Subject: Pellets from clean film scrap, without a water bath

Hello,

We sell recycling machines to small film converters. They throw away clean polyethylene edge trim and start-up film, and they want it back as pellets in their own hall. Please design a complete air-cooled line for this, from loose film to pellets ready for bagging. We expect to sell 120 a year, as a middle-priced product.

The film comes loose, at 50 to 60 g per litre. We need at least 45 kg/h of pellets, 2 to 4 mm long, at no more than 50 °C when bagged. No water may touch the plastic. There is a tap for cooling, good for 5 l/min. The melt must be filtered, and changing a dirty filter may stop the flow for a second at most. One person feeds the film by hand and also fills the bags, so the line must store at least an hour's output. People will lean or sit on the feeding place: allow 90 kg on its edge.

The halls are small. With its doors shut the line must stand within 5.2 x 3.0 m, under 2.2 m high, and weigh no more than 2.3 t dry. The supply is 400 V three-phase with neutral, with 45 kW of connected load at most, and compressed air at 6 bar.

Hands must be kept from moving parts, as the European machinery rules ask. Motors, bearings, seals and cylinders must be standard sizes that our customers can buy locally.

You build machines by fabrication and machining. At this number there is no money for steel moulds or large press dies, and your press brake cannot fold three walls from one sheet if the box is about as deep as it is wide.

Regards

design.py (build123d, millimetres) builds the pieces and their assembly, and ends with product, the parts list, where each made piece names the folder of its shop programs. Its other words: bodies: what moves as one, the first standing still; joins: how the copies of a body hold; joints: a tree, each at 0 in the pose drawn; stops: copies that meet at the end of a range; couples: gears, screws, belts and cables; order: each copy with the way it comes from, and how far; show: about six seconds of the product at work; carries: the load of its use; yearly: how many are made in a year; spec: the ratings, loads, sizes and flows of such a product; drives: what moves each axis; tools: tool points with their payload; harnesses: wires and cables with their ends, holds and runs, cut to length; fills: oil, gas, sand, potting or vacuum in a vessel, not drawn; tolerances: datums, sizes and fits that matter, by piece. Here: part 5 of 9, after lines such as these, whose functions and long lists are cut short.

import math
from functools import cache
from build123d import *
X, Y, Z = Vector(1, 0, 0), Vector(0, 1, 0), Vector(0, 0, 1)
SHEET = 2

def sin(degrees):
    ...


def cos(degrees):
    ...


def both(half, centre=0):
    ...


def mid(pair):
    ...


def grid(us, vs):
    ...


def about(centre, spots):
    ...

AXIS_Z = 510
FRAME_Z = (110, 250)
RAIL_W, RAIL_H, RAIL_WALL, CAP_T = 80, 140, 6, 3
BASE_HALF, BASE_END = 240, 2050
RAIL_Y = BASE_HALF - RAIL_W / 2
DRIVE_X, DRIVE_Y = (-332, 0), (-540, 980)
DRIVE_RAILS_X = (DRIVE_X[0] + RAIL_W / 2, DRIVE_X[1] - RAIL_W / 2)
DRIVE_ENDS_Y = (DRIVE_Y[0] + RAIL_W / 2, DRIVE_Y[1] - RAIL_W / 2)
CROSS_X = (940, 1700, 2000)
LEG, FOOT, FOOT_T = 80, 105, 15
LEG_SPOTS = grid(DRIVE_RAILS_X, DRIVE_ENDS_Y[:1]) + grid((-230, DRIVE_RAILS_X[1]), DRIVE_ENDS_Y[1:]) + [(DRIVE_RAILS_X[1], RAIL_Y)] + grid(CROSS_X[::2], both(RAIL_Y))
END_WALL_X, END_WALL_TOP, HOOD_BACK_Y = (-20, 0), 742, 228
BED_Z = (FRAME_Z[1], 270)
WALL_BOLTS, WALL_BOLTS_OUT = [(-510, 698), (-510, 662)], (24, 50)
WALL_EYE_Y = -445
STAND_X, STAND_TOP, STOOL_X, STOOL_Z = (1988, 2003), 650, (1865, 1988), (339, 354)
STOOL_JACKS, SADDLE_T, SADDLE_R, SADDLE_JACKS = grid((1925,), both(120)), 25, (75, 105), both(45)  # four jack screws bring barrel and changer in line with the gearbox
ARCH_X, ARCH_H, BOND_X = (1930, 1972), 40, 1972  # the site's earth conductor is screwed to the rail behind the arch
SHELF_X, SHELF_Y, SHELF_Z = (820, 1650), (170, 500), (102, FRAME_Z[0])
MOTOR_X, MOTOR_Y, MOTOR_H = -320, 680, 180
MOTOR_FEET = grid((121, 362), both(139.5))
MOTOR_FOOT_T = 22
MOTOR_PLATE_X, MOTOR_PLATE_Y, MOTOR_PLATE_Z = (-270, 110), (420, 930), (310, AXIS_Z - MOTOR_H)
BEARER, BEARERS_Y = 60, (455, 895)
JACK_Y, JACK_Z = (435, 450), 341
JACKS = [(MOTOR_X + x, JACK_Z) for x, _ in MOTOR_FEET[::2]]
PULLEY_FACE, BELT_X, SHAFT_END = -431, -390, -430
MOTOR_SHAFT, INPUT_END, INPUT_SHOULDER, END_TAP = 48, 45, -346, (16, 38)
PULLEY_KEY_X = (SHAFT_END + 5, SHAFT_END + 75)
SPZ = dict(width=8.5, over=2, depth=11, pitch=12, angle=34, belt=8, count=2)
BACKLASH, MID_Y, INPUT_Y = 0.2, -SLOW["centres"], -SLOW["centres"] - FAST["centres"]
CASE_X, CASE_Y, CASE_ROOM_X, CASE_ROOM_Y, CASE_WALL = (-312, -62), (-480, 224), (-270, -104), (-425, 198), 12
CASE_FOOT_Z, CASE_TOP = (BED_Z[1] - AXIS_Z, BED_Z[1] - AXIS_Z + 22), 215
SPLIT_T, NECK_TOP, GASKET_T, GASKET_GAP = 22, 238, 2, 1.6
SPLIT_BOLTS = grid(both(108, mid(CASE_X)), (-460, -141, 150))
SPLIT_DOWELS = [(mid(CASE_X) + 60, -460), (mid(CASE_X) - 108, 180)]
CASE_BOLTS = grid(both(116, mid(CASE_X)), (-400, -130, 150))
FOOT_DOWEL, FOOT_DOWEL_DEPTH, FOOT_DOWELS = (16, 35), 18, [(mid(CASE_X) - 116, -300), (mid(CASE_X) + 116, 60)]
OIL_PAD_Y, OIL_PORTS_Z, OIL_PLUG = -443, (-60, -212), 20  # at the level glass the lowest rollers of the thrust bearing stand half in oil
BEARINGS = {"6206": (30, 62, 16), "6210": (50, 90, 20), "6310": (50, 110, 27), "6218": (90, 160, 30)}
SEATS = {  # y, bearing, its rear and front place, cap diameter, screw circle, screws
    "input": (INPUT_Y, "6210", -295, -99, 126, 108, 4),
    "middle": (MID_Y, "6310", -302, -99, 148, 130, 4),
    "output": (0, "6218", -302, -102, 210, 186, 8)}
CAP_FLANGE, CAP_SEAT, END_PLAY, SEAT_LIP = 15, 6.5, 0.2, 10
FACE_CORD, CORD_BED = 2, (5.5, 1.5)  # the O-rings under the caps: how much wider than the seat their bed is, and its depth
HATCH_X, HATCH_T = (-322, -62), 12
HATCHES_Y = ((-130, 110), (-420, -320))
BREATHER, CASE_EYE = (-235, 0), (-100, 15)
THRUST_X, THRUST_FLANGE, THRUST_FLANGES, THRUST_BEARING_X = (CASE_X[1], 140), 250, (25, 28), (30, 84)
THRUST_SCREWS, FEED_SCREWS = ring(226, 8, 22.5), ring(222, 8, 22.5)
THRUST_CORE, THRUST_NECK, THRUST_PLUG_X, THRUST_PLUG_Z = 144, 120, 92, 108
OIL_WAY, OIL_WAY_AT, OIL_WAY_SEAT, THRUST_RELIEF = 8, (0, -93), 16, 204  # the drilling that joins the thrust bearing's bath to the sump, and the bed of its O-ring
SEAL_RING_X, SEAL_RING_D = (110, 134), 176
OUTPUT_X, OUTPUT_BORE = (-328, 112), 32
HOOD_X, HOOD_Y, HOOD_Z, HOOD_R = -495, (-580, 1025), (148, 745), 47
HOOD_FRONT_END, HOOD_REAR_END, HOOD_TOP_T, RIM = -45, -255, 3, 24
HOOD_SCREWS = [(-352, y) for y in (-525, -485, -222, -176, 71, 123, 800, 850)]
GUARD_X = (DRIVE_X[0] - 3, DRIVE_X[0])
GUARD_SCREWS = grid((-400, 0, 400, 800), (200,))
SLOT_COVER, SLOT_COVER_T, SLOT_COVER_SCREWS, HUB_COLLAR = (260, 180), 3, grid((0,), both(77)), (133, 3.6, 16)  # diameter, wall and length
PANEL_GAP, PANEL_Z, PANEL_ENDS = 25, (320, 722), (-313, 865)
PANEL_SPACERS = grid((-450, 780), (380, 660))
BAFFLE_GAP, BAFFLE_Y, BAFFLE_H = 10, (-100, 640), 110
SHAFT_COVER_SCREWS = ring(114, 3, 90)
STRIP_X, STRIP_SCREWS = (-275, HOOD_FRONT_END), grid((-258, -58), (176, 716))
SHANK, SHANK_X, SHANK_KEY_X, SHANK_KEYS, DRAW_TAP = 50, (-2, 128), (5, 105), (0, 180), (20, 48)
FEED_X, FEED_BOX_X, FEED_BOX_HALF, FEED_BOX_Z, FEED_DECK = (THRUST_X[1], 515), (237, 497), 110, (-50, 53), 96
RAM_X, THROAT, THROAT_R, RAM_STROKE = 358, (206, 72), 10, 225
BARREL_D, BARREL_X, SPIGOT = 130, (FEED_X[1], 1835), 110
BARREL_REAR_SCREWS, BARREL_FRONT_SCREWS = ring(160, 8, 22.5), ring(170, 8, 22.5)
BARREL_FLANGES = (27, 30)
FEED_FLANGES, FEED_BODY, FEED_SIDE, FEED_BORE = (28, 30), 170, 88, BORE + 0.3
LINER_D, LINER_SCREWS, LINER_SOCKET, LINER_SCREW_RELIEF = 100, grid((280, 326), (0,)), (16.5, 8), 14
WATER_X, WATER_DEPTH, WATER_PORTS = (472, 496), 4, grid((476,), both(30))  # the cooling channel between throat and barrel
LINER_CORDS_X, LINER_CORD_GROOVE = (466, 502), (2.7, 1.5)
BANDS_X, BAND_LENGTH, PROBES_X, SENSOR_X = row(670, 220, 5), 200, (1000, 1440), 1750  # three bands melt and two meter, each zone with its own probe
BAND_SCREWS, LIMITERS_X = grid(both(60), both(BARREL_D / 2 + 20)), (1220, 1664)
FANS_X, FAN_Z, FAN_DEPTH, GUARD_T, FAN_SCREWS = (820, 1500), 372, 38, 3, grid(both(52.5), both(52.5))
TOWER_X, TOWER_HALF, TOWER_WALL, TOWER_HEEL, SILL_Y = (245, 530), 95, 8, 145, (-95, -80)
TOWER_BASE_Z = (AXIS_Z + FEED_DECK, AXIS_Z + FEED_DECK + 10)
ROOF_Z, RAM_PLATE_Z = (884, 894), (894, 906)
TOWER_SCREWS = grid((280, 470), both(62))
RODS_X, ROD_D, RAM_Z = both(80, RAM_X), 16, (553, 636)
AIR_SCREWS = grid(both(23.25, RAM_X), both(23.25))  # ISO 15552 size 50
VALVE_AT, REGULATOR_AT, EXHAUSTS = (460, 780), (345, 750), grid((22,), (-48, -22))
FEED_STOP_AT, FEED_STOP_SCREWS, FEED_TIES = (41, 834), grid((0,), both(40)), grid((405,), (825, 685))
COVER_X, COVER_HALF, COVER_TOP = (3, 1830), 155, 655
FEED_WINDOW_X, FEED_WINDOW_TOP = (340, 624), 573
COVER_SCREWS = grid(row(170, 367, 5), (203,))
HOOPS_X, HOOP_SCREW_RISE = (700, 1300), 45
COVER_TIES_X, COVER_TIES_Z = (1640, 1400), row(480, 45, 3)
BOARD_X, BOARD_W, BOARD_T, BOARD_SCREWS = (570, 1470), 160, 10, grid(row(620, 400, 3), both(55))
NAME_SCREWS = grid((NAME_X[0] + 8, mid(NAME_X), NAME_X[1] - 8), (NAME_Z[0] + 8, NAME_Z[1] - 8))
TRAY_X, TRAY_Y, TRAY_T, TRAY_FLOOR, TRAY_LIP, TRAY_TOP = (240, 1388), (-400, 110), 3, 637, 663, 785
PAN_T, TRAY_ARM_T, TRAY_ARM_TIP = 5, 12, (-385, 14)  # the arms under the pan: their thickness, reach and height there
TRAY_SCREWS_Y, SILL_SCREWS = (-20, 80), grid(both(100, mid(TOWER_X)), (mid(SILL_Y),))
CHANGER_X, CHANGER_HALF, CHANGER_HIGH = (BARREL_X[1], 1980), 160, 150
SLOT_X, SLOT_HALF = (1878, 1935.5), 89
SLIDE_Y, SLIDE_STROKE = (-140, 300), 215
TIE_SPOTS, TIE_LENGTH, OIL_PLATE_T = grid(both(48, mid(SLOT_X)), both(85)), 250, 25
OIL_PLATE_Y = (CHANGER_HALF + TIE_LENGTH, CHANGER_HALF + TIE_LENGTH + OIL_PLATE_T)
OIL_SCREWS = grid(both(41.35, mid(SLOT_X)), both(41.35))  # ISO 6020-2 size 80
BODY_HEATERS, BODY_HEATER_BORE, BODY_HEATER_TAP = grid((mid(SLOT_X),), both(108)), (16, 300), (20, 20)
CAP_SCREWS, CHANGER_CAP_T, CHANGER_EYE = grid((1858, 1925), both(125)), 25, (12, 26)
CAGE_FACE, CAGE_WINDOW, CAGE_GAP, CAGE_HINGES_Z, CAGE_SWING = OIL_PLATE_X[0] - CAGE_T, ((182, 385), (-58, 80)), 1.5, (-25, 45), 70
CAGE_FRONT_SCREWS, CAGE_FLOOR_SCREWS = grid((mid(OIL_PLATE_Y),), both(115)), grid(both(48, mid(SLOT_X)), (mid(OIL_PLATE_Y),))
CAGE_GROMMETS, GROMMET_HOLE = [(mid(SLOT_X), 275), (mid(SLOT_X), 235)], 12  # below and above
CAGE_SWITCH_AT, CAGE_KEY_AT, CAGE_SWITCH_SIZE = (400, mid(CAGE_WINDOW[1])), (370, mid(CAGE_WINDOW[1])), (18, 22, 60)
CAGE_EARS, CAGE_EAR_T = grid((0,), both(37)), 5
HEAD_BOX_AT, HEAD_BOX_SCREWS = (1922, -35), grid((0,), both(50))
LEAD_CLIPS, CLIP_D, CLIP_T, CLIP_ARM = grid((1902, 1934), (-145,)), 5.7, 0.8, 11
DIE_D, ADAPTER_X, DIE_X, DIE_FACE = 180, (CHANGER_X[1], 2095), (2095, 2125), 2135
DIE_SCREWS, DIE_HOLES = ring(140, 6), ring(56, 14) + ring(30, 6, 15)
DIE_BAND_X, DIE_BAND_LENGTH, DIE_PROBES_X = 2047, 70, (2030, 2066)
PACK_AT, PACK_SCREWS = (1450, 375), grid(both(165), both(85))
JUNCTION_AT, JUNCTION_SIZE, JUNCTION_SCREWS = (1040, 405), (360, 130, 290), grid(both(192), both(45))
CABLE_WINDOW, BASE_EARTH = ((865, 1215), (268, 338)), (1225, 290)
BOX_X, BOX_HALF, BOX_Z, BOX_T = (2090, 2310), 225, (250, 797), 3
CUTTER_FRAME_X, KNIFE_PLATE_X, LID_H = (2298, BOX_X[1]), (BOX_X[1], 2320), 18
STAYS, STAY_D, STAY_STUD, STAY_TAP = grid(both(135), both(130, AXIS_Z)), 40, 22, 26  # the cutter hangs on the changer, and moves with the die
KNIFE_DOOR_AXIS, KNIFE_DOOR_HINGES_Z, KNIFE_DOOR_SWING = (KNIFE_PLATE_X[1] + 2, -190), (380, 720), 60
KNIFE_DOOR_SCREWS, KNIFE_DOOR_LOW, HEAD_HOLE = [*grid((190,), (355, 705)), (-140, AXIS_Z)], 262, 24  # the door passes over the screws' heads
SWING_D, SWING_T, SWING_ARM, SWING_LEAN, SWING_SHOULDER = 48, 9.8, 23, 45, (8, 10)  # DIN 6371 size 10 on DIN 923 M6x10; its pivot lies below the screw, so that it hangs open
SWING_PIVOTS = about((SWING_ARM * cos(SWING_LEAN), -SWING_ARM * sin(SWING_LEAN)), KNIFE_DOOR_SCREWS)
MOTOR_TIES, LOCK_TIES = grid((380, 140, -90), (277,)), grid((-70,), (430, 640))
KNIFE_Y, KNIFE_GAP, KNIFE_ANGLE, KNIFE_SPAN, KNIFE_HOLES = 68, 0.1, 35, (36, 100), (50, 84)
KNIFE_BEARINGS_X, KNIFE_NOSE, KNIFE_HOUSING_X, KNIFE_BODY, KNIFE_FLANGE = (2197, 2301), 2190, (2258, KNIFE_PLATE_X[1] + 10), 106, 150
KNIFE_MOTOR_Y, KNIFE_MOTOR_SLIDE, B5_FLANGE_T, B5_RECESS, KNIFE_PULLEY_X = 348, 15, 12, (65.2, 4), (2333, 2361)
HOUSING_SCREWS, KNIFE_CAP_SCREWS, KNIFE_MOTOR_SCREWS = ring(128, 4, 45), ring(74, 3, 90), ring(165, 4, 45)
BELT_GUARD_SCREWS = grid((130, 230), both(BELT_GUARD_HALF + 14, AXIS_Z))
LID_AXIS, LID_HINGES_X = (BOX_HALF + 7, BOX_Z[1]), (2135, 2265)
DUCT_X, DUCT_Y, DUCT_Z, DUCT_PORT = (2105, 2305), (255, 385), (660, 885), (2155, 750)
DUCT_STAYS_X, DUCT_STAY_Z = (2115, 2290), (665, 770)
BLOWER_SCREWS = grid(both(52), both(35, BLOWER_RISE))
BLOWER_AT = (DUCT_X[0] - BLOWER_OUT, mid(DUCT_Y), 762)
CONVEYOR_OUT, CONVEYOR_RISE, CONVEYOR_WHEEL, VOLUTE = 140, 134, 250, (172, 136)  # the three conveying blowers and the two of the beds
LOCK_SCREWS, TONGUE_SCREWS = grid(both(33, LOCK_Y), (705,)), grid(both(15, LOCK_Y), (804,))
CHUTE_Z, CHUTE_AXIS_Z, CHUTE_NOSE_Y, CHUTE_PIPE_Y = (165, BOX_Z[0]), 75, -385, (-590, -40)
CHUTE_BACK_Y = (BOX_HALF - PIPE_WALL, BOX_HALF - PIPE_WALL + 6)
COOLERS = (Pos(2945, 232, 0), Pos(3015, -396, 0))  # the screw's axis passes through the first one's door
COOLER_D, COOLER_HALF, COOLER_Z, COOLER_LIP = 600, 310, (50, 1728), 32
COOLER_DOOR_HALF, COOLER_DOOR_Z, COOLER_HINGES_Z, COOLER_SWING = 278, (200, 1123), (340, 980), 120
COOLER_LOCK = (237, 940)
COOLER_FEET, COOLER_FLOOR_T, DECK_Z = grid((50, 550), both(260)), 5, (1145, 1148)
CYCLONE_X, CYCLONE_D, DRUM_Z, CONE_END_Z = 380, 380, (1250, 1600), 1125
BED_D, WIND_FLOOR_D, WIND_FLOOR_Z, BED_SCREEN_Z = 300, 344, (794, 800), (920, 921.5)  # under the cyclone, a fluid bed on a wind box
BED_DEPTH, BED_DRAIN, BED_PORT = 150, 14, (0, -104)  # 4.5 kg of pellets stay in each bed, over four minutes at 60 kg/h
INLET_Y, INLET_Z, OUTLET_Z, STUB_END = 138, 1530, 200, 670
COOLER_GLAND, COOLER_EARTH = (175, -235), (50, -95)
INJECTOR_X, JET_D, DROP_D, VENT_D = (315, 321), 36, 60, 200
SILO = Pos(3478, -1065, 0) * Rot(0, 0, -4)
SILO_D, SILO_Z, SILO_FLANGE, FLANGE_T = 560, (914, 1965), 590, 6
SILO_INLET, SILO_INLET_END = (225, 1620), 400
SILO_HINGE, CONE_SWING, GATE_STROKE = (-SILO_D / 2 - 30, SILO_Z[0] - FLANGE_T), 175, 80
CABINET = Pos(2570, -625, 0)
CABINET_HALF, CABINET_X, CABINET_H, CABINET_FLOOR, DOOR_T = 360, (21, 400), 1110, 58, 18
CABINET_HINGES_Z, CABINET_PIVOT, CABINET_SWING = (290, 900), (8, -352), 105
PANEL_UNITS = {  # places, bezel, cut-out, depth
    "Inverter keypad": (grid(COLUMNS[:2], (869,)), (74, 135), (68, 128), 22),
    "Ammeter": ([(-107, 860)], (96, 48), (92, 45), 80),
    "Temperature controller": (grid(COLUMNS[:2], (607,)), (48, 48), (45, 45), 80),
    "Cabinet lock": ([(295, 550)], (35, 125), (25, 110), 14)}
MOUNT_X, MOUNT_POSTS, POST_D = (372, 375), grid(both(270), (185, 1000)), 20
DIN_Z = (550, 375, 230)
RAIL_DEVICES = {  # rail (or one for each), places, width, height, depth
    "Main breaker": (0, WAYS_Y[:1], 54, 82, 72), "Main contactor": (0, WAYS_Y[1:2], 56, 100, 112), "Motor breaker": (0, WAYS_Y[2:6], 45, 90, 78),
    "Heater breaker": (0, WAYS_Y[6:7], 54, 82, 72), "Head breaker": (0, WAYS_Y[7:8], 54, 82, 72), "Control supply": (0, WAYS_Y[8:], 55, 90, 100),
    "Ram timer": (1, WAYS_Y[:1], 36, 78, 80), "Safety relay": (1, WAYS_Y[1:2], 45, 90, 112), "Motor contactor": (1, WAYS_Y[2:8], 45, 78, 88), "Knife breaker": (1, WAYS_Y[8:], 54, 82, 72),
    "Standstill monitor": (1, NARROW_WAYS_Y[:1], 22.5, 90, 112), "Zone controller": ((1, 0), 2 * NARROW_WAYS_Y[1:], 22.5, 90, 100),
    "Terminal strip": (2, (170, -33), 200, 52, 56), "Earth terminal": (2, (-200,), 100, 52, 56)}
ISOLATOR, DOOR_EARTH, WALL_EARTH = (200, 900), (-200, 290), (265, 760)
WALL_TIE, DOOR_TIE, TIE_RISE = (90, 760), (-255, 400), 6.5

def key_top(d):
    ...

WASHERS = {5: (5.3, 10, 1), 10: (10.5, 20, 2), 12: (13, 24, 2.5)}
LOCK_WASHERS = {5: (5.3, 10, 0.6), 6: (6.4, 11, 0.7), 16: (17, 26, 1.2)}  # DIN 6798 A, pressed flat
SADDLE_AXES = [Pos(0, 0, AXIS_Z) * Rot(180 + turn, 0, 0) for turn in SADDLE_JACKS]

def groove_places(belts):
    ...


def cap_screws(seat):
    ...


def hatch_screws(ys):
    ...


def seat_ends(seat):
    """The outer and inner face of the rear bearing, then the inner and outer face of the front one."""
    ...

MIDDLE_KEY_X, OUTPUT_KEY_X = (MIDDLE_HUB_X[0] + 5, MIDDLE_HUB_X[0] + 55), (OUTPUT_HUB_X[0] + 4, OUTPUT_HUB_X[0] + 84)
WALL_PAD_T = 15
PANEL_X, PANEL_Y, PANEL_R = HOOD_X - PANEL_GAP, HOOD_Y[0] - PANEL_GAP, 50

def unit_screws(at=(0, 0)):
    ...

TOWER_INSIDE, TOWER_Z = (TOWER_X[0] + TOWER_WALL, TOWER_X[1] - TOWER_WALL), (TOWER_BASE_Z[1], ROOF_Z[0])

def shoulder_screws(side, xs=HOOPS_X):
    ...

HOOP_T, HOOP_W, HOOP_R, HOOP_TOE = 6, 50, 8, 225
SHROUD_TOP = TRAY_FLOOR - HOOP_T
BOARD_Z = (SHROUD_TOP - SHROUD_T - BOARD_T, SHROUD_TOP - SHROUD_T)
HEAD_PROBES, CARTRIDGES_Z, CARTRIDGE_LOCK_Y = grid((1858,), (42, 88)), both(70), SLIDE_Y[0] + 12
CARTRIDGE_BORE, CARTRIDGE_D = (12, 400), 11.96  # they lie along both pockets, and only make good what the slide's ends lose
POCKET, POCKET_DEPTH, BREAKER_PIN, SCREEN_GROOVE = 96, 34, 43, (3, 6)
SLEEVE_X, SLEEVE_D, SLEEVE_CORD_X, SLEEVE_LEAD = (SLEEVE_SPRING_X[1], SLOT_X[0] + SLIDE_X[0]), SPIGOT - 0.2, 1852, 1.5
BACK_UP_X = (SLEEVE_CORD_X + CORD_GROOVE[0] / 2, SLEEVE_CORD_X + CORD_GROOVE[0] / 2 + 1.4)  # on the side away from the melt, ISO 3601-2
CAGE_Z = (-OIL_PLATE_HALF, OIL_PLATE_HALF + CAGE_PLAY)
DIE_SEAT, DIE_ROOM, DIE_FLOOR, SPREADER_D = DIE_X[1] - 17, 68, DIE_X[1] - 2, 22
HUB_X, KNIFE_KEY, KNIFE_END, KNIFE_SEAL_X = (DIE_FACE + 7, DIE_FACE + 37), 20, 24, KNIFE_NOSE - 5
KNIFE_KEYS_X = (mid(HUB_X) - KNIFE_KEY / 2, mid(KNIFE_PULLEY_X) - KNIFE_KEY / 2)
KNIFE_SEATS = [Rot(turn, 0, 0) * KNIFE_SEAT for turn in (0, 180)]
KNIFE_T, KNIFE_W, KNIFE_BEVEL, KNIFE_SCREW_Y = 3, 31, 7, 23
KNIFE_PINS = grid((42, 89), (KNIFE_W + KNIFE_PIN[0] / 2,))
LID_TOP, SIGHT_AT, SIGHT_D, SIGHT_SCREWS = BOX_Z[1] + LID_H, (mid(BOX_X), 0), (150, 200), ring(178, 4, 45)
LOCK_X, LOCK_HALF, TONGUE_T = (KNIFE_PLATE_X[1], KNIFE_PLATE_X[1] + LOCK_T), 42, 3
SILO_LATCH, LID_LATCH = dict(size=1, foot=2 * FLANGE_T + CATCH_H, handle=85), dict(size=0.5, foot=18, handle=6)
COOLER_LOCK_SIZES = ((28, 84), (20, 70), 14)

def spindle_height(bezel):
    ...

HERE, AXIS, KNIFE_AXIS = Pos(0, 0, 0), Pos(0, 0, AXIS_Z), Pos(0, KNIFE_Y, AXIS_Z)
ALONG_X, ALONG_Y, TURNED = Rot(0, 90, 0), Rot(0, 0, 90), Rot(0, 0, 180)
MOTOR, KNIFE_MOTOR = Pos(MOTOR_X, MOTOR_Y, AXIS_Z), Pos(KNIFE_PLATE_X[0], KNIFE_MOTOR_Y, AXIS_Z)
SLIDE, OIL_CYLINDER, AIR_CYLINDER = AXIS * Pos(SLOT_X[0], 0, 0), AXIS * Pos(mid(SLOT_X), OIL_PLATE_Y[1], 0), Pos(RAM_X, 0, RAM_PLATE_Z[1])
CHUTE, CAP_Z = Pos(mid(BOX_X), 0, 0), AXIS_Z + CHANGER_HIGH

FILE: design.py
CONVEYORS = [CHUTE * Plane((0, CHUTE_BACK_Y[1] + CONVEYOR_OUT, CHUTE_AXIS_Z + CONVEYOR_RISE), x_dir=-Y, z_dir=-Z).location,
             *(cooler * Pos(INJECTOR_X[0] - CONVEYOR_OUT, 0, OUTLET_Z + CONVEYOR_RISE) * Rot(180, 0, 0) for cooler in COOLERS),
             *(cooler * Plane((CYCLONE_X + BED_PORT[0] - CONVEYOR_RISE, BED_PORT[1], WIND_FLOOR_Z[0] - CONVEYOR_OUT), x_dir=Z, z_dir=X).location for cooler in COOLERS)]  # the last two blow the beds
TOP_BLOWER, SLOT_COVER_AT = Pos(*BLOWER_AT), Pos(GUARD_X[1], MOTOR_Y, AXIS_Z)
BLOWERS = [*CONVEYORS, TOP_BLOWER]
BANDS, PACK, JUNCTION = [AXIS * Pos(x, 0, 0) for x in BANDS_X], Pos(*PACK_AT, SHELF_Z[1]), Pos(*JUNCTION_AT, SHELF_Z[1])
CYCLONES = [cooler * Pos(CYCLONE_X, 0, 0) for cooler in COOLERS]
SIDE_PANEL = Pos(COOLER_D / 2, -COOLER_HALF, 0) * Rot(0, 0, 90)
LID_HINGES = [Plane((x, *LID_AXIS), x_dir=-Y, z_dir=-X).location for x in LID_HINGES_X]
KNIFE_DOOR_HINGES = [Pos(*KNIFE_DOOR_AXIS, z) for z in KNIFE_DOOR_HINGES_Z]
DOOR_HINGES = [COOLERS[0] * Pos(-7, -COOLER_DOOR_HALF - 1.5, z) for z in COOLER_HINGES_Z]
CABINET_HINGES = [CABINET * Pos(*CABINET_PIVOT, z) for z in CABINET_HINGES_Z]
CAGE_HINGES = [AXIS * Pos(CAGE_FACE - 7, CAGE_WINDOW[0][0] + CAGE_GAP / 2, z) for z in CAGE_HINGES_Z]
CAGE_SWITCH, CAGE_KEY = (AXIS * Pos(CAGE_FACE, *at) for at in (CAGE_SWITCH_AT, CAGE_KEY_AT))
LOCKS = {  # the spindle's place, and where the cam sits on it
    "Tower": (COOLERS[0] * Pos(0, *COOLER_LOCK) * Pos(0, 0, spindle_height(COOLER_LOCK_SIZES[0])), DOOR_T + SHEET),
    "Cabinet": (CABINET * Pos(0, *PANEL_UNITS["Cabinet lock"][0][0]) * Pos(0, 0, spindle_height(PANEL_UNITS["Cabinet lock"][1])), CABINET_X[0] + SHEET)}
CAMS = [spindle * Pos(x, 0, 0) for spindle, x in LOCKS.values()]
LID_CATCH = Plane((mid(BOX_X), -BOX_HALF, BOX_Z[1] + 10), x_dir=-Y, z_dir=-Z).location
SILO_CATCHES = [SILO * Rot(0, 0, turn) * Pos(SILO_D / 2, 0, SILO_Z[0] - SILO_LATCH["foot"]) for turn in (0, 180)]
SILO_JOINT = SILO * Pos(0, 0, SILO_HINGE[1])
VALVE, FEED_STOP = Pos(VALVE_AT[0], TOWER_HALF, VALVE_AT[1]), Pos(TOWER_X[1], *FEED_STOP_AT)
FRAME_MID, VENT_LENGTH = mid(FRAME_Z), 260
WAYS = {"X": X, "Y": Y, "Z": Z}


def heads(way, level, spots, *frames):
    """Places for screws whose heads look along way ("+X", "-Y", ...) and bear at that level."""
    point = {"X": lambda u, v: (level, u, v), "Y": lambda u, v: (u, level, v), "Z": lambda u, v: (u, v, level)}[way[1]]
    direction = WAYS[way[1]] * (1 if way[0] == "+" else -1)
    return [frame * Plane(point(*spot), z_dir=direction).location for frame in frames or [HERE] for spot in spots]


def length_of(screw):
    return FASTENERS[screw][2]


def locked(screw, washer, places):
    return {washer: places, screw: [place * Pos(0, 0, LOCK_WASHERS[FASTENERS[screw][1]][2]) for place in places]}


EARTHS = heads("+X", SHEET, [DOOR_EARTH], CABINET) + heads("+Y", SHEET - CABINET_HALF, [WALL_EARTH], CABINET) + heads("+Z", SHELF_Z[1], [BASE_EARTH])
EARTHS += heads("+Z", COOLER_Z[0] + COOLER_FLOOR_T, [COOLER_EARTH], *COOLERS)
TIE_BRIDGES = [CABINET * Plane((WALL_TIE[0], SHEET - CABINET_HALF, WALL_TIE[1]), Z, Y).location, CABINET * Plane((SHEET, *DOOR_TIE), Y, X).location]
TIE_BRIDGES += [Plane((x, TOWER_HALF, z), Z, Y).location for x, z in FEED_TIES]
COVER_BRIDGES = {f"Tie bridge-{k}": Plane((x, COVER_HALF, z), X, Y).location for k, (z, x) in enumerate(grid(COVER_TIES_Z, COVER_TIES_X), len(TIE_BRIDGES) + 1)}
DOOR_TIES = [Plane((KNIFE_PLATE_X[1], *spot), along, X).location for spots, along in ((MOTOR_TIES, Y), (LOCK_TIES, Z)) for spot in spots]
DOOR_BRIDGES = {f"Tie bridge-{k}": place for k, place in enumerate(DOOR_TIES, len(TIE_BRIDGES) + len(COVER_BRIDGES) + 1)}


def bearing_places(seat):
    y, _, rear, front, *_ = SEATS[seat]
    return [AXIS * Pos(x, y, 0) * ALONG_X for x in (rear, front)]


def cord_places(seat):
    return [AXIS * Pos(x, SEATS[seat][0], 0) * ALONG_X for x in (CASE_X[0] + CORD_BED[1] / 2, CASE_X[1] - CORD_BED[1] / 2)]


def probe_places(barrel, changer, die):
    """By zone: melting, changer, die, metering."""
    melting, metering = heads("+Y", BARREL_D / 2, grid(barrel, (0,)), AXIS)
    return [melting, *heads("+Z", CHANGER_HIGH, [changer], AXIS), *heads("-Z", -DIE_D / 2, [(die, 0)], AXIS), metering]


def mouth(frame, point, way):
    """A pipe's end and the way out of it."""
    place = (frame * Pos(*point)).position
    return place, (frame * Pos(Vector(point) + way)).position - place


def inlet(k):
    return mouth(COOLERS[k], (STUB_END, INLET_Y, INLET_Z), X)


def outlet(k):
    return mouth(COOLERS[k], (STUB_END, 0, OUTLET_Z), X)


HOSES = {
    "Floor hose": (mouth(CHUTE, (0, CHUTE_PIPE_Y[0], CHUTE_AXIS_Z), -Y),
                   [(2218, -830, 78), (2262, -1060, 64), (2380, -1315, 49), (2550, -1458, 47), (2780, -1546, 47), (3020, -1586, 47), (3290, -1598, 47), (3670, -1550, 47), (3930, -1378, 48),
                    (4060, -1110, 66), (4100, -770, 195), (4100, -430, 380), (4090, -60, 680), (4060, 220, 1020), (3980, 345, 1330), (3820, 370, 1495)], inlet(0)),
    "Link hose": (outlet(0), [(3790, 228, 275), (3890, 190, 520), (3940, 0, 950), (3950, -200, 1290), (3860, -252, 1470)], inlet(1)),
    "Silo hose": (outlet(1), [(3850, -396, 265), (3930, -396, 480), (3890, -396, 900), (3800, -400, 1300), (3755, -490, 1535)], mouth(SILO, (SILO_INLET[0], SILO_INLET_END, SILO_INLET[1]), Y))}


def on_door(spots):
    return [CABINET * Pos(0, y, z) for y, z in spots]


def on_plate(spots):
    return [CABINET * Pos(MOUNT_X[0], y, z) for y, z in spots]


def rail_spots(name):
    rails, ys, *_ = RAIL_DEVICES[name]
    return [(y, DIN_Z[rails[k] if isinstance(rails, tuple) else rails]) for k, y in enumerate(ys)]


def on_rail(name):
    return on_plate(rail_spots(name))


FASTENERS = {  # set screws, the knife cap's screws and the guide rods go in with threadlocker
    "Motor bolt": ("ISO4017", 12, 60), "Motor washer": ("ISO7089", 12, 0), "Motor nut": ("ISO4032", 12, 0), "Jack screw": ("ISO4017", 12, 120), "Jack lock nut": ("ISO4032", 12, 0),
    "Barrel jack": ("ISO4017", 12, 60), "Barrel jack nut": ("ISO4032", 12, 0), "Tongue screw": ("ISO7380", 4, 8), "Knife door screw": ("ISO4017", 10, 35), "Cyclone screw": ("ISO7380", 6, 12), "Roof screw": ("ISO7380", 6, 12),
    "Pulley bolt": ("ISO4017", 16, 45), "Case bolt": ("ISO4762", 16, 40), "Split bolt": ("ISO4762", 12, 40), "Hatch screw": ("ISO10642", 8, 25),
    "Cap screw": ("ISO4762", 8, 20), "Thrust housing screw": ("ISO4762", 12, 45), "Guard wall screw": ("ISO4762", 6, 20), "Hood screw": ("ISO7380", 6, 12),
    "Upper wall bolt": ("ISO4017", 12, 70), "Lower wall bolt": ("ISO4017", 12, 100), "Wall bolt nut": ("ISO4032", 12, 0), "Panel screw": ("ISO4017", 8, 16),
    "Strip screw": ("ISO7380", 5, 10), "Feed housing screw": ("ISO4762", 12, 50), "Liner screw": ("ISO4017", 16, 45), "Barrel rear screw": ("ISO4762", 12, 45),
    "Barrel front screw": ("ISO4762", 16, 50), "Draw rod": ("ROD", 20, 400), "Draw nut": ("ISO7040", 20, 0), "Heater screw": ("ISO4762", 6, 20),
    "Barrel fan screw": ("ISO4762", 4, 50), "Tower screw": ("ISO10642", 10, 25), "Guide rod nut": ("ISO7040", 16, 0), "Ram cylinder screw": ("ISO4762", 8, 35),
    "Air unit screw": ("ISO7380", 5, 10), "Hoop screw": ("ISO4762", 6, 20), "Cover screw": ("ISO7380", 6, 12), "Name plate screw": ("ISO7380", 4, 8),
    "Tray screw": ("ISO7380", 6, 12), "Cartridge set screw": ("ISO4026", 4, 10), "Changer cap screw": ("ISO4762", 8, 35), "Terminal box screw": ("ISO7380", 5, 10),
    "Lead clip screw": ("ISO7380", 4, 8), "Tie bolt": ("ISO4762", 16, 300), "Changer cylinder screw": ("ISO4762", 16, 50), "Power pack screw": ("ISO4017", 8, 16),
    "Junction box screw": ("ISO7380", 6, 12), "Die bolt": ("ISO4762", 16, 150), "Stay screw": ("ISO10642", 12, 30), "Knife housing screw": ("ISO10642", 8, 25),
    "Knife cap screw": ("ISO4762", 5, 16), "Hub set screw": ("ISO4026", 8, 16), "Knife screw": ("ISO7380", 5, 10), "Pulley set screw": ("ISO4026", 6, 16),
    "Knife motor bolt": ("ISO4017", 10, 35), "Knife motor nut": ("ISO4032", 10, 0), "Belt guard screw": ("ISO7380", 6, 10), "Sight screw": ("ISO7380", 4, 12),
    "Interlock screw": ("ISO4762", 4, 40), "Blower screw": ("ISO7380", 6, 12), "Lamp nut": ("ISO4032", 10, 0), "Tower panel screw": ("ISO7380", 5, 10),
    "Strip nut": ("CLINCH", 5, 0), "Tower panel nut": ("CLINCH", 5, 0), "Tower back nut": ("CLINCH", 5, 0), "Fan bracket nut": ("CLINCH", 4, 0), "Name plate nut": ("CLINCH", 4, 0), "Lid nut": ("CLINCH", 4, 0),
    "Insulation screw": ("ISO7380", 5, 20), "Insulation washer": ("ISO7089", 5, 0), "Insulation nut": ("ISO4032", 5, 0), "Stop box screw": ("ISO7380", 5, 10), "Inlet guard screw": ("ISO7380", 4, 8),
    "Window screw": ("ISO7380", 4, 12), "Window nut": ("ISO10511", 4, 0), "Cam screw": ("ISO7380", 5, 8),
    "Tower back screw": ("ISO7380", 5, 10), "Silo bolt": ("ISO4017", 10, 60), "Silo nut": ("ISO4032", 10, 0), "Silo hinge bolt": ("ISO4017", 10, 80),
    "Silo hinge nut": ("ISO7040", 10, 0), "Cabinet eye nut": ("ISO4032", 8, 0), "Cabinet fan screw": ("ISO4762", 4, 50), "Mounting plate screw": ("ISO4017", 8, 16),
    "Unit screw": ("ISO7380", 5, 10), "DIN rail screw": ("ISO7380", 5, 10), "Duct screw": ("ISO7380", 5, 10), "Earth nut": ("ISO10511", 6, 0),
    "Bonding screw": ("ISO4017", 10, 35), "Bonding washer": ("ISO7089", 10, 0), "Bonding nut": ("ISO4032", 10, 0), "Hood nut": ("CLINCH", 6, 0), "Blower nut": ("CLINCH", 6, 0),
    "Changer guard screw": ("ISO7380", 6, 12), "Door switch screw": ("ISO7380", 4, 8), "Slot cover screw": ("ISO7380", 6, 12), "Slot cover nut": ("CLINCH", 6, 0), "Shaft cover screw": ("ISO7380", 5, 10), "Shaft cover nut": ("CLINCH", 5, 0),
    "Foot nut": ("ISO4032", 12, 0), "Foot lock nut": ("ISO4032", 12, 0),
}

PLACES = {
    # Base
    "Foot plate": [Pos(x, y, 0) for x, y in LEG_SPOTS],
    "Leg": [Pos(x, y, FOOT_T) for x, y in LEG_SPOTS],
    "Drive rail": [Pos(x, 0, FRAME_MID) for x in DRIVE_RAILS_X],
    "Drive end tube": [Pos(DRIVE_X[0] + CAP_T, y, FRAME_MID) for y in DRIVE_ENDS_Y],
    "Base rail": [Pos(0, y, FRAME_MID) for y in both(RAIL_Y)],
    "Cross member": [Pos(x, RAIL_W - BASE_HALF, FRAME_MID) * ALONG_Y for x in CROSS_X],
    "Tube cap": [Pos(x, y, FRAME_MID) for x, y in grid((DRIVE_X[0], -CAP_T), DRIVE_ENDS_Y) + grid((BASE_END - CAP_T,), both(RAIL_Y))],
    "Gearbox bed": [HERE],
    "End wall": [HERE],
    "Motor bearer": [Pos(0, y, FRAME_Z[1] + BEARER / 2) for y in BEARERS_Y],
    "Bearer cap": [Pos(MOTOR_PLATE_X[1], y, FRAME_Z[1] + BEARER / 2) for y in BEARERS_Y],
    "Motor plate": [HERE],
    "Jack lug": [Pos(x, 0, 0) for x, _ in JACKS],
    "Barrel saddle": [Pos(CROSS_X[1], 0, 0)],
    "Barrel jack": [Pos(CROSS_X[1], 0, 0) * axis * Pos(0, 0, BARREL_D / 2 + length_of("Barrel jack")) for axis in SADDLE_AXES] + heads("-Z", AXIS_Z - CHANGER_HIGH - length_of("Barrel jack"), STOOL_JACKS),
    "Barrel jack nut": [Pos(CROSS_X[1], 0, 0) * axis * Pos(0, 0, SADDLE_R[1]) for axis in SADDLE_AXES] + heads("-Z", STOOL_Z[0], STOOL_JACKS),
    "Head stand": [HERE],
    "Stool cheek": [Pos(0, y, 0) for y in both(BASE_HALF - 12)],
    "Stool plate": [HERE],
    "Stand gusset": [Pos(0, 5 - BASE_HALF, 0)],
    "Fan bracket": [Pos(x, 0, 0) for x in FANS_X],
    "Fan bracket nut": heads("-Z", FAN_Z - SHEET, FAN_SCREWS, *(Pos(x, 0, 0) for x in FANS_X)),
    "Pack shelf": [HERE],
    "Bonding screw": heads("+Z", FRAME_Z[1] + 2, grid((BOND_X,), both(RAIL_Y))),
    "Bonding nut": heads("-Z", FRAME_Z[1] - RAIL_WALL, grid((BOND_X,), both(RAIL_Y))),
    "Bonding washer": heads("+Z", FRAME_Z[1], grid((BOND_X,), both(RAIL_Y))),
    "Eye bolt": [Pos(mid(END_WALL_X), WALL_EYE_Y, END_WALL_TOP) * ALONG_Y, AXIS * Pos(*CASE_EYE, NECK_TOP + HATCH_T) * Rot(0, 0, -25)],
    # Main motor and belt
    "Main motor": [MOTOR],
    "Main motor shaft": [MOTOR],
    "Motor bolt": heads("-Z", MOTOR_PLATE_Z[0] - 2.5, about((MOTOR_X, MOTOR_Y), MOTOR_FEET)),
    "Motor washer": heads("-Z", MOTOR_PLATE_Z[0], about((MOTOR_X, MOTOR_Y), MOTOR_FEET)),
    "Motor nut": heads("+Z", MOTOR_PLATE_Z[1] + MOTOR_FOOT_T, about((MOTOR_X, MOTOR_Y), MOTOR_FEET)),
    "Jack screw": heads("-Y", MOTOR_Y - 175 - length_of("Jack screw"), JACKS),
    "Jack lock nut": heads("-Y", JACK_Y[0], JACKS),
    "Motor pulley": [Pos(BELT_X, MOTOR_Y, AXIS_Z)],
    "Gearbox pulley": [Pos(BELT_X, INPUT_Y, AXIS_Z)],
    "Pulley key": [Pos(PULLEY_KEY_X[0], MOTOR_Y, AXIS_Z), Pos(PULLEY_KEY_X[0], INPUT_Y, AXIS_Z + (INPUT_END - MOTOR_SHAFT) / 2)],
    "Pulley washer": [Pos(PULLEY_FACE - 8, y, AXIS_Z) for y in (MOTOR_Y, INPUT_Y)],
    **locked("Pulley bolt", "Pulley lock washer", heads("-X", PULLEY_FACE - 8, grid((MOTOR_Y, INPUT_Y), (AXIS_Z,)))),
    "Main belt": [Pos(BELT_X, INPUT_Y, AXIS_Z)],
    # Gearbox
    "Lower gear case": [AXIS],
    "Upper gear case": [AXIS],
    "Case bolt": heads("+Z", CASE_FOOT_Z[1], CASE_BOLTS, AXIS),
    "Split bolt": heads("+Z", SPLIT_T, SPLIT_BOLTS, AXIS),
    "Split dowel": [AXIS * Pos(x, y, -15) for x, y in SPLIT_DOWELS],
    "Foot dowel": [Pos(x, y, BED_Z[0] + 1) for x, y in FOOT_DOWELS],
    "Large hatch gasket": [AXIS * Pos(0, 0, NECK_TOP - GASKET_GAP)],
    "Small hatch gasket": [AXIS * Pos(0, 0, NECK_TOP - GASKET_GAP)],
    "Large hatch": [AXIS * Pos(0, 0, NECK_TOP)],
    "Small hatch": [AXIS * Pos(0, 0, NECK_TOP)],
    "Hatch screw": heads("+Z", NECK_TOP + HATCH_T, hatch_screws(HATCHES_Y[0]) + hatch_screws(HATCHES_Y[1]), AXIS),
    "Breather": [AXIS * Pos(*BREATHER, NECK_TOP + HATCH_T)],
    "Oil level glass": heads("-Y", OIL_PAD_Y, [(mid(CASE_X), OIL_PORTS_Z[0])], AXIS),
    "Drain plug": heads("-Y", OIL_PAD_Y, [(mid(CASE_X), OIL_PORTS_Z[1])], AXIS) + heads("-Z", -THRUST_PLUG_Z, [(THRUST_PLUG_X, 0)], AXIS),
    "Filler plug": heads("+Z", THRUST_PLUG_Z, [(THRUST_PLUG_X, 0)], AXIS),
    "Input shaft": [AXIS * Pos(0, INPUT_Y, 0)],
    "Middle shaft": [AXIS * Pos(0, MID_Y, 0)],
    "Middle wheel": [AXIS * Pos(0, MID_Y, 0)],
    "Middle key": [AXIS * Pos(MIDDLE_KEY_X[0], MID_Y, 0)],
    "Output shaft": [AXIS],
    "Output wheel": [AXIS],
    "Output key": [AXIS * Pos(OUTPUT_KEY_X[0], 0, 0)],
    "Output spacer": [AXIS * Pos(seat_ends("output")[1], 0, 0)],
    "Input bearing inner": bearing_places("input"),
    "Input bearing outer": bearing_places("input"),
    "Middle bearing inner": bearing_places("middle"),
    "Middle bearing outer": bearing_places("middle"),
    "Output bearing inner": bearing_places("output"),
    "Output bearing outer": bearing_places("output"),
    "Input cap": [AXIS * Pos(CASE_X[0], INPUT_Y, 0)],
    "Input end cap": [AXIS * Pos(CASE_X[1], INPUT_Y, 0) * TURNED],
    "Middle cap": [AXIS * Pos(CASE_X[0], MID_Y, 0), AXIS * Pos(CASE_X[1], MID_Y, 0) * TURNED],
    "Output cap": [AXIS * Pos(CASE_X[0], 0, 0)],
    "Cap screw": heads("-X", CASE_X[0] - CAP_SEAT, [spot for seat in SEATS for spot in cap_screws(seat)], AXIS) + heads("+X", CASE_X[1] + CAP_SEAT, cap_screws("input") + cap_screws("middle"), AXIS),
    "Input O-ring": cord_places("input"),
    "Middle O-ring": cord_places("middle"),
    "Output O-ring": cord_places("output"),
    "Input seal": [AXIS * Pos(CASE_X[0] - CAP_FLANGE, INPUT_Y, 0)],
    "Output seal": [AXIS * Pos(CASE_X[0] - CAP_FLANGE, 0, 0)],
    "Thrust housing": [AXIS],
    "Thrust housing screw": heads("+X", THRUST_X[0] + THRUST_FLANGES[0], THRUST_SCREWS, AXIS),
    "Thrust bearing inner": [AXIS * Pos(THRUST_BEARING_X[0], 0, 0)],
    "Thrust bearing outer": [AXIS * Pos(THRUST_BEARING_X[0], 0, 0)],
    "Thrust ring": [AXIS],
    "Seal ring": [AXIS],
    "Thrust seal": [AXIS * Pos(SEAL_RING_X[0], 0, 0)],
    "Seal O-ring": [AXIS * Pos(mid(SEAL_RING_X), 0, 0) * ALONG_X],
    "Oil way O-ring": [AXIS * Pos(CASE_X[1] - CORD_BED[1] / 2, *OIL_WAY_AT) * ALONG_X],
    # Hood
    "Guard wall": [HERE],
    "Guard floor": [HERE],
    "Hood nut": heads("-Z", HOOD_Z[1] - HOOD_TOP_T - 3, HOOD_SCREWS),
    "Guard wall screw": heads("-X", GUARD_X[0], GUARD_SCREWS),
    "Slot cover": [SLOT_COVER_AT],
    "Hub collar": [SLOT_COVER_AT],
    "Slot cover nut": heads("-X", GUARD_X[0] - GUARD_X[1], SLOT_COVER_SCREWS, SLOT_COVER_AT),
    "Slot cover screw": heads("+X", SLOT_COVER_T, SLOT_COVER_SCREWS, SLOT_COVER_AT),

    "Shaft cover": [AXIS * Pos(PANEL_X, 0, 0)],
    "Shaft cover nut": heads("+X", PANEL_X + SHEET, SHAFT_COVER_SCREWS, AXIS),
    "Shaft cover screw": heads("-X", PANEL_X - SHEET, SHAFT_COVER_SCREWS, AXIS),
    "Hood skin": [HERE],
    "Hood rim": [HERE],
    "Hood top": [HERE],
    "Hood back": [HERE],
    "Hood bracket": [HERE],
    "Hood screw": heads("+Z", HOOD_Z[1], HOOD_SCREWS),
    "Wall pad": [HERE],
    "Upper wall bolt": heads("+X", WALL_PAD_T + WALL_BOLTS_OUT[0], WALL_BOLTS[:1]),
    "Lower wall bolt": heads("+X", WALL_PAD_T + WALL_BOLTS_OUT[1], WALL_BOLTS[1:]),
    "Wall bolt nut": heads("+X", WALL_PAD_T, WALL_BOLTS),
    "Drive panel": [HERE],
    "Panel rib": [Pos(0, 0, z) for z in (PANEL_Z[0], PANEL_Z[1] - SHEET)],
    "Panel baffle": [Pos(PANEL_X + SHEET + BAFFLE_GAP, 0, z) for z in (PANEL_Z[0] + SHEET, PANEL_Z[1] - SHEET - BAFFLE_H)],
    "Panel spacer": [Pos(PANEL_X + SHEET, y, z) for y, z in PANEL_SPACERS],
    "Panel screw": heads("+X", HOOD_X + SHEET, PANEL_SPACERS),
    "Service strip": [HERE],
    "Strip nut": heads("+Y", HOOD_Y[0] + SHEET, STRIP_SCREWS),
    "Strip screw": heads("-Y", HOOD_Y[0] - SHEET, STRIP_SCREWS),
    # Screw, barrel and feed
    "Feed housing": [AXIS],
    "Feed liner": [AXIS],
    "Liner O-ring": [AXIS * Pos(x, 0, 0) * ALONG_X for x in LINER_CORDS_X],
    "Water fitting": heads("+Y", FEED_SIDE, WATER_PORTS, AXIS),
    "Feed housing screw": heads("+X", FEED_X[0] + FEED_FLANGES[0], FEED_SCREWS, AXIS),
    "Liner screw": heads("-Y", -FEED_SIDE, LINER_SCREWS, AXIS),
    "Barrel": [AXIS],
    "Barrel rear screw": heads("+X", BARREL_X[0] + BARREL_FLANGES[0], BARREL_REAR_SCREWS, AXIS),
    "Barrel front screw": heads("-X", BARREL_X[1] - BARREL_FLANGES[1], BARREL_FRONT_SCREWS, AXIS),
    "Extruder screw": [AXIS],
    "Screw key": [AXIS * Rot(turn, 0, 0) * Pos(SHANK_KEY_X[0], 0, 0) for turn in SHANK_KEYS],
    "Draw rod": heads("-X", SHANK_X[0] + DRAW_TAP[1] - 10 - length_of("Draw rod"), [(0, 0)], AXIS),
    "Draw washer": [AXIS * Pos(OUTPUT_X[0] - 10, 0, 0)],
    "Draw nut": heads("-X", OUTPUT_X[0] - 10, [(0, 0)], AXIS),
    "Barrel heater": BANDS,
    "Heater front half": [band * Rot(180, 0, 0) for band in BANDS],
    "Heater screw": heads("-Y", -9, BAND_SCREWS, *BANDS),
    "Thermocouple": probe_places(PROBES_X, HEAD_PROBES[1], DIE_PROBES_X[1]),
    "Heat limiter": probe_places(LIMITERS_X, HEAD_PROBES[0], DIE_PROBES_X[0]),
    "Pressure sensor": heads("+Y", BARREL_D / 2, [(SENSOR_X, 0)], AXIS),
    "Rupture plug": heads("-Z", -BARREL_D / 2, [(SENSOR_X, 0)], AXIS),
    "Barrel fan": [Pos(x, 0, FAN_Z) for x in FANS_X],
    "Barrel fan screw": heads("+Z", FAN_Z + FAN_DEPTH, FAN_SCREWS, *(Pos(x, 0, 0) for x in FANS_X)),
    "Tower base": [HERE],
    "Left tower side": [Pos(TOWER_X[0], 0, 0)],
    "Right tower side": [Pos(TOWER_INSIDE[1], 0, 0)],
    "Tower wall": [HERE],
    "Tower sill": [HERE],
    "Tray arm": [Pos(x, 0, 0) for x in (TOWER_X[0], FEED_WINDOW_X[0] - TRAY_ARM_T - 4)],
    "Tower roof": [HERE],
    "Ram cylinder plate": [HERE],
    "Tower screw": heads("+Z", TOWER_BASE_Z[1], TOWER_SCREWS),
    "Guide bush": [Pos(x, 0, 0) for x in RODS_X],
    "Guide rod": [Pos(x, 0, 0) for x in RODS_X],
    "Guide rod nut": heads("+Z", RAM_PLATE_Z[1], grid(RODS_X, (0,))),
    "Ram": [Pos(RAM_X, 0, 0)],
    "Ram cylinder": [AIR_CYLINDER],
    "Ram piston": [AIR_CYLINDER],
    "Ram lock nut": [Pos(RAM_X, 0, RAM_Z[1])],
    "Ram cylinder screw": heads("-Z", ROOF_Z[0], AIR_SCREWS),
    "Air valve": [VALVE],
    "Air silencer": heads("+X", 22, EXHAUSTS, VALVE),
    "Filter regulator": [Pos(REGULATOR_AT[0], TOWER_HALF, REGULATOR_AT[1])],
    "Air unit screw": heads("+Y", TOWER_HALF + 4, unit_screws(VALVE_AT) + unit_screws(REGULATOR_AT)),
    "Feed stop box": [FEED_STOP],
    "Feed stop button": [FEED_STOP],
    "Stop box screw": heads("+X", 4, FEED_STOP_SCREWS, FEED_STOP),
    # Covers and tray
    "Cover hoop": [Pos(x, 0, 0) for x in HOOPS_X],
    "Barrel shroud": [HERE],
    "Insulation board": [HERE],
    "Insulation screw": heads("+Z", SHROUD_TOP, BOARD_SCREWS),
    "Insulation washer": heads("-Z", BOARD_Z[0], BOARD_SCREWS),
    "Insulation nut": heads("-Z", BOARD_Z[0] - WASHERS[5][2], BOARD_SCREWS),
    "Hoop screw": heads("+Z", FRAME_Z[1] + HOOP_T, grid(HOOPS_X, both(RAIL_Y))),
    "Front cover": [HERE],
    "Cover filler": [HERE],
    "Rear cover": [HERE],
    "Cover screw": [at for sign, side in (("-Y", -1), ("+Y", 1)) for at in heads(sign, side * (BASE_HALF + SHEET), COVER_SCREWS) + [plane.location for plane in shoulder_screws(side)]],
    "Name plate": [HERE],
    "Name plate nut": heads("+Y", SHEET - COVER_HALF, NAME_SCREWS),
    "Name plate screw": heads("-Y", -COVER_HALF - 1, NAME_SCREWS),
    "Tray pan": [HERE],
    "Tray end": [Pos(x, 0, 0) for x in (TRAY_X[0], TRAY_X[1] - TRAY_T)],
    "Tray back": [HERE],
    "Tray screw": heads("+Z", TRAY_FLOOR + PAN_T, grid(HOOPS_X, TRAY_SCREWS_Y) + SILL_SCREWS),
    # Screen changer and die
    "Changer body": [AXIS],
    "Body heater": heads("+Y", CHANGER_HALF, BODY_HEATERS, AXIS),
    "Sealing sleeve": [AXIS],
    "Sleeve O-ring": [AXIS * Pos(SLEEVE_CORD_X, 0, 0) * ALONG_X],
    "Back-up ring": [AXIS * Pos(BACK_UP_X[0], 0, 0)],
    "Sleeve spring": [AXIS],
    "Slide plate": [SLIDE],
    "Breaker plate": [SLIDE * Pos(0, y, 0) for y in (0, SLIDE_STROKE)],
    "Screen pack": [SLIDE * Pos(6, y, 0) for y in (0, SLIDE_STROKE)],
    "Screen ring": [SLIDE * Pos(3, y, 0) for y in (0, SLIDE_STROKE)],
    "Breaker pin": [SLIDE * Pos(POCKET_DEPTH - 4, y, BREAKER_PIN) * ALONG_X for y in (0, SLIDE_STROKE)],
    "Cartridge heater": heads("-Y", SLIDE_Y[0], grid((mid(SLOT_X),), CARTRIDGES_Z), AXIS),
    "Cartridge set screw": [at for sign, z in zip(("-Z", "+Z"), both(CARTRIDGES_Z[1] + CARTRIDGE_D / 2 + length_of("Cartridge set screw"))) for at in heads(sign, z, [(mid(SLOT_X), CARTRIDGE_LOCK_Y)], AXIS)],
    "Changer cap": [Pos(0, 0, CAP_Z)],
    "Changer cap screw": heads("+Z", CAP_Z + CHANGER_CAP_T - 9, CAP_SCREWS),
    "Head terminal box": [Pos(*HEAD_BOX_AT, CAP_Z + CHANGER_CAP_T)],
    "Terminal box screw": heads("+Z", CAP_Z + CHANGER_CAP_T + 2, about(HEAD_BOX_AT, HEAD_BOX_SCREWS)),
    "Lead clip": [Pos(x, y, CAP_Z + CHANGER_CAP_T) for x, y in LEAD_CLIPS],
    "Lead clip screw": heads("+Z", 2 * CLIP_T, [(-CLIP_ARM, 0)], *(Pos(x, y, CAP_Z + CHANGER_CAP_T) for x, y in LEAD_CLIPS)),
    "Tie tube": [AXIS * Pos(x, CHANGER_HALF, z) for x, z in TIE_SPOTS],
    "Oil cylinder plate": [AXIS],
    "Tie bolt": heads("+Y", OIL_PLATE_Y[1], TIE_SPOTS, AXIS),
    "Changer cylinder": [OIL_CYLINDER],
    "Changer piston": [OIL_CYLINDER],
    "Rod lock nut": heads("+Y", SLIDE_Y[1], [(mid(SLOT_X), 0)], AXIS),
    "Changer cylinder screw": heads("-Y", OIL_PLATE_Y[0], OIL_SCREWS, AXIS),
    "Changer guard": [AXIS],
    "Changer guard front": [AXIS],
    "Changer guard screw": heads("-X", CAGE_FACE, CAGE_FRONT_SCREWS, AXIS) + heads("-Z", CAGE_Z[0] - SHEET, CAGE_FLOOR_SCREWS, AXIS),
    "Changer door": [AXIS],
    "Door switch": [CAGE_SWITCH],
    "Door switch actuator": [CAGE_KEY],
    "Door switch screw": heads("-X", -CAGE_EAR_T, CAGE_EARS, CAGE_SWITCH, CAGE_KEY),
    "Lead grommet": [AXIS * Pos(*spot, z) for spot, z in zip(CAGE_GROMMETS, (CAGE_Z[0] - SHEET, CAGE_Z[1]))],
    "Power pack": [PACK],
    "Power pack screw": heads("+Z", SHELF_Z[1] + 5, about(PACK_AT, PACK_SCREWS)),
    "Junction box": [JUNCTION],
    "Junction box screw": heads("+Z", SHELF_Z[1] + 3, about(JUNCTION_AT, JUNCTION_SCREWS)),
    "Die adapter": [AXIS],
    "Die plate": [AXIS],
    "Spreader": [AXIS],
    "Die bolt": heads("+X", DIE_SEAT, DIE_SCREWS, AXIS),
    "Die heater": [AXIS],
    # Cutter
    "Cutter box": [HERE],
    "Knife plate": [HERE],
    "Cutter stay": [Pos(0, y, z) for y, z in STAYS],
    "Cutter frame": [HERE],
    "Stay screw": heads("+X", CUTTER_FRAME_X[1], STAYS),
    "Barrel hinge pin half": KNIFE_DOOR_HINGES,
    "Barrel hinge eye half": KNIFE_DOOR_HINGES,
    "Knife door screw": heads("+X", KNIFE_PLATE_X[1] + SWING_T, KNIFE_DOOR_SCREWS),
    "Swing washer": [Plane((KNIFE_PLATE_X[1], *spot), (0, -cos(SWING_LEAN), sin(SWING_LEAN)), X).location for spot in SWING_PIVOTS],
    "Shoulder screw": heads("+X", KNIFE_PLATE_X[1], SWING_PIVOTS),
    "Knife housing": [KNIFE_AXIS],
    "Knife housing screw": heads("+X", KNIFE_HOUSING_X[1], HOUSING_SCREWS, KNIFE_AXIS),
    "Knife quill": [KNIFE_AXIS],
    "Quill lock nut": [KNIFE_AXIS * Pos(KNIFE_HOUSING_X[0], 0, 0)],
    "Knife housing cap": [KNIFE_AXIS],
    "Knife seal": [KNIFE_AXIS * Pos(KNIFE_SEAL_X, 0, 0)],
    "Knife cap screw": heads("-X", KNIFE_NOSE - 8, KNIFE_CAP_SCREWS, KNIFE_AXIS),
    "Knife shaft": [KNIFE_AXIS],
    "Knife bearing inner": [KNIFE_AXIS * Pos(x, 0, 0) * ALONG_X for x in KNIFE_BEARINGS_X],
    "Knife bearing outer": [KNIFE_AXIS * Pos(x, 0, 0) * ALONG_X for x in KNIFE_BEARINGS_X],
    "Wave washer": [KNIFE_AXIS],
    "Knife bearing spacer": [KNIFE_AXIS * Pos(KNIFE_BEARINGS_X[0] + BEARINGS["6206"][2], 0, 0)],
    "Knife key": [KNIFE_AXIS * Pos(x, 0, 0) for x in KNIFE_KEYS_X] + [Pos(KNIFE_KEYS_X[1], KNIFE_MOTOR_Y, AXIS_Z)],
    "Knife hub": [KNIFE_AXIS],
    "Hub set screw": [KNIFE_AXIS * Pos(mid(HUB_X), 0, key_top(KNIFE_END) + length_of("Hub set screw"))],
    "Knife": [KNIFE_AXIS * seat for seat in KNIFE_SEATS],
    "Knife pin": heads("+Z", 0, KNIFE_PINS, *(KNIFE_AXIS * seat for seat in KNIFE_SEATS)),
    **locked("Knife screw", "Knife lock washer", heads("-Z", 0, grid(KNIFE_HOLES, (KNIFE_SCREW_Y,)), *(KNIFE_AXIS * seat for seat in KNIFE_SEATS))),
    "Knife pulley": [Pos(mid(KNIFE_PULLEY_X), y, AXIS_Z) for y in (KNIFE_Y, KNIFE_MOTOR_Y)],
    "Pulley set screw": [Pos(mid(KNIFE_PULLEY_X) + groove_places(SPZ)[0], y, AXIS_Z + key_top(KNIFE_END) + length_of("Pulley set screw")) for y in (KNIFE_Y, KNIFE_MOTOR_Y)],
    "Knife belt": [KNIFE_AXIS * Pos(mid(KNIFE_PULLEY_X), 0, 0)],
    "Knife motor": [KNIFE_MOTOR],
    "Knife motor shaft": [KNIFE_MOTOR],
    "Knife motor bolt": heads("+X", KNIFE_PLATE_X[1] - KNIFE_PLATE_X[0], KNIFE_MOTOR_SCREWS, KNIFE_MOTOR),
    "Knife motor nut": heads("-X", -B5_FLANGE_T, KNIFE_MOTOR_SCREWS, KNIFE_MOTOR),
    "Knife belt guard": [HERE],
    "Belt guard screw": heads("+X", KNIFE_PLATE_X[1] + SHEET, BELT_GUARD_SCREWS),
    "Cutter lid": [HERE],
    "Lid nut": heads("-Z", LID_TOP - SHEET, about(SIGHT_AT, SIGHT_SCREWS)) + heads("-X", BOX_X[1] - SHEET, TONGUE_SCREWS),
    "Sight pane": [Pos(*SIGHT_AT, LID_TOP)],
    "Sight ring": [Pos(*SIGHT_AT, LID_TOP + 3)],
    "Sight screw": heads("+Z", LID_TOP + 6, about(SIGHT_AT, SIGHT_SCREWS)),
    "Hinge pin half": LID_HINGES + DOOR_HINGES + CAGE_HINGES,
    "Hinge eye half": LID_HINGES + DOOR_HINGES + CAGE_HINGES,
    "Lid latch base": [LID_CATCH],
    "Lid latch lever": [LID_CATCH],
    "Lid keeper": [LID_CATCH],
    "Lid interlock": [HERE],
    "Lid tongue": [HERE],
    "Tongue screw": heads("+X", BOX_X[1] + TONGUE_T, TONGUE_SCREWS),
    "Interlock screw": heads("+X", LOCK_X[1], LOCK_SCREWS),
    "Air duct": [HERE],
    "Blower nut": heads("+X", DUCT_X[0] + BOX_T, about(BLOWER_AT[1:], BLOWER_SCREWS)),
    "Duct floor": [HERE],
    "Duct front": [Pos(0, DUCT_Y[0], 0)],
    "Duct back": [Pos(0, DUCT_Y[1] - BOX_T, 0)],
    "Quench pipe": [HERE],
    "Duct stay": [Pos(x, 0, 0) for x in DUCT_STAYS_X],
    "Blower": [TOP_BLOWER],
    "Blower impeller": [TOP_BLOWER],
    "Conveying blower": CONVEYORS,
    "Conveying impeller": CONVEYORS,
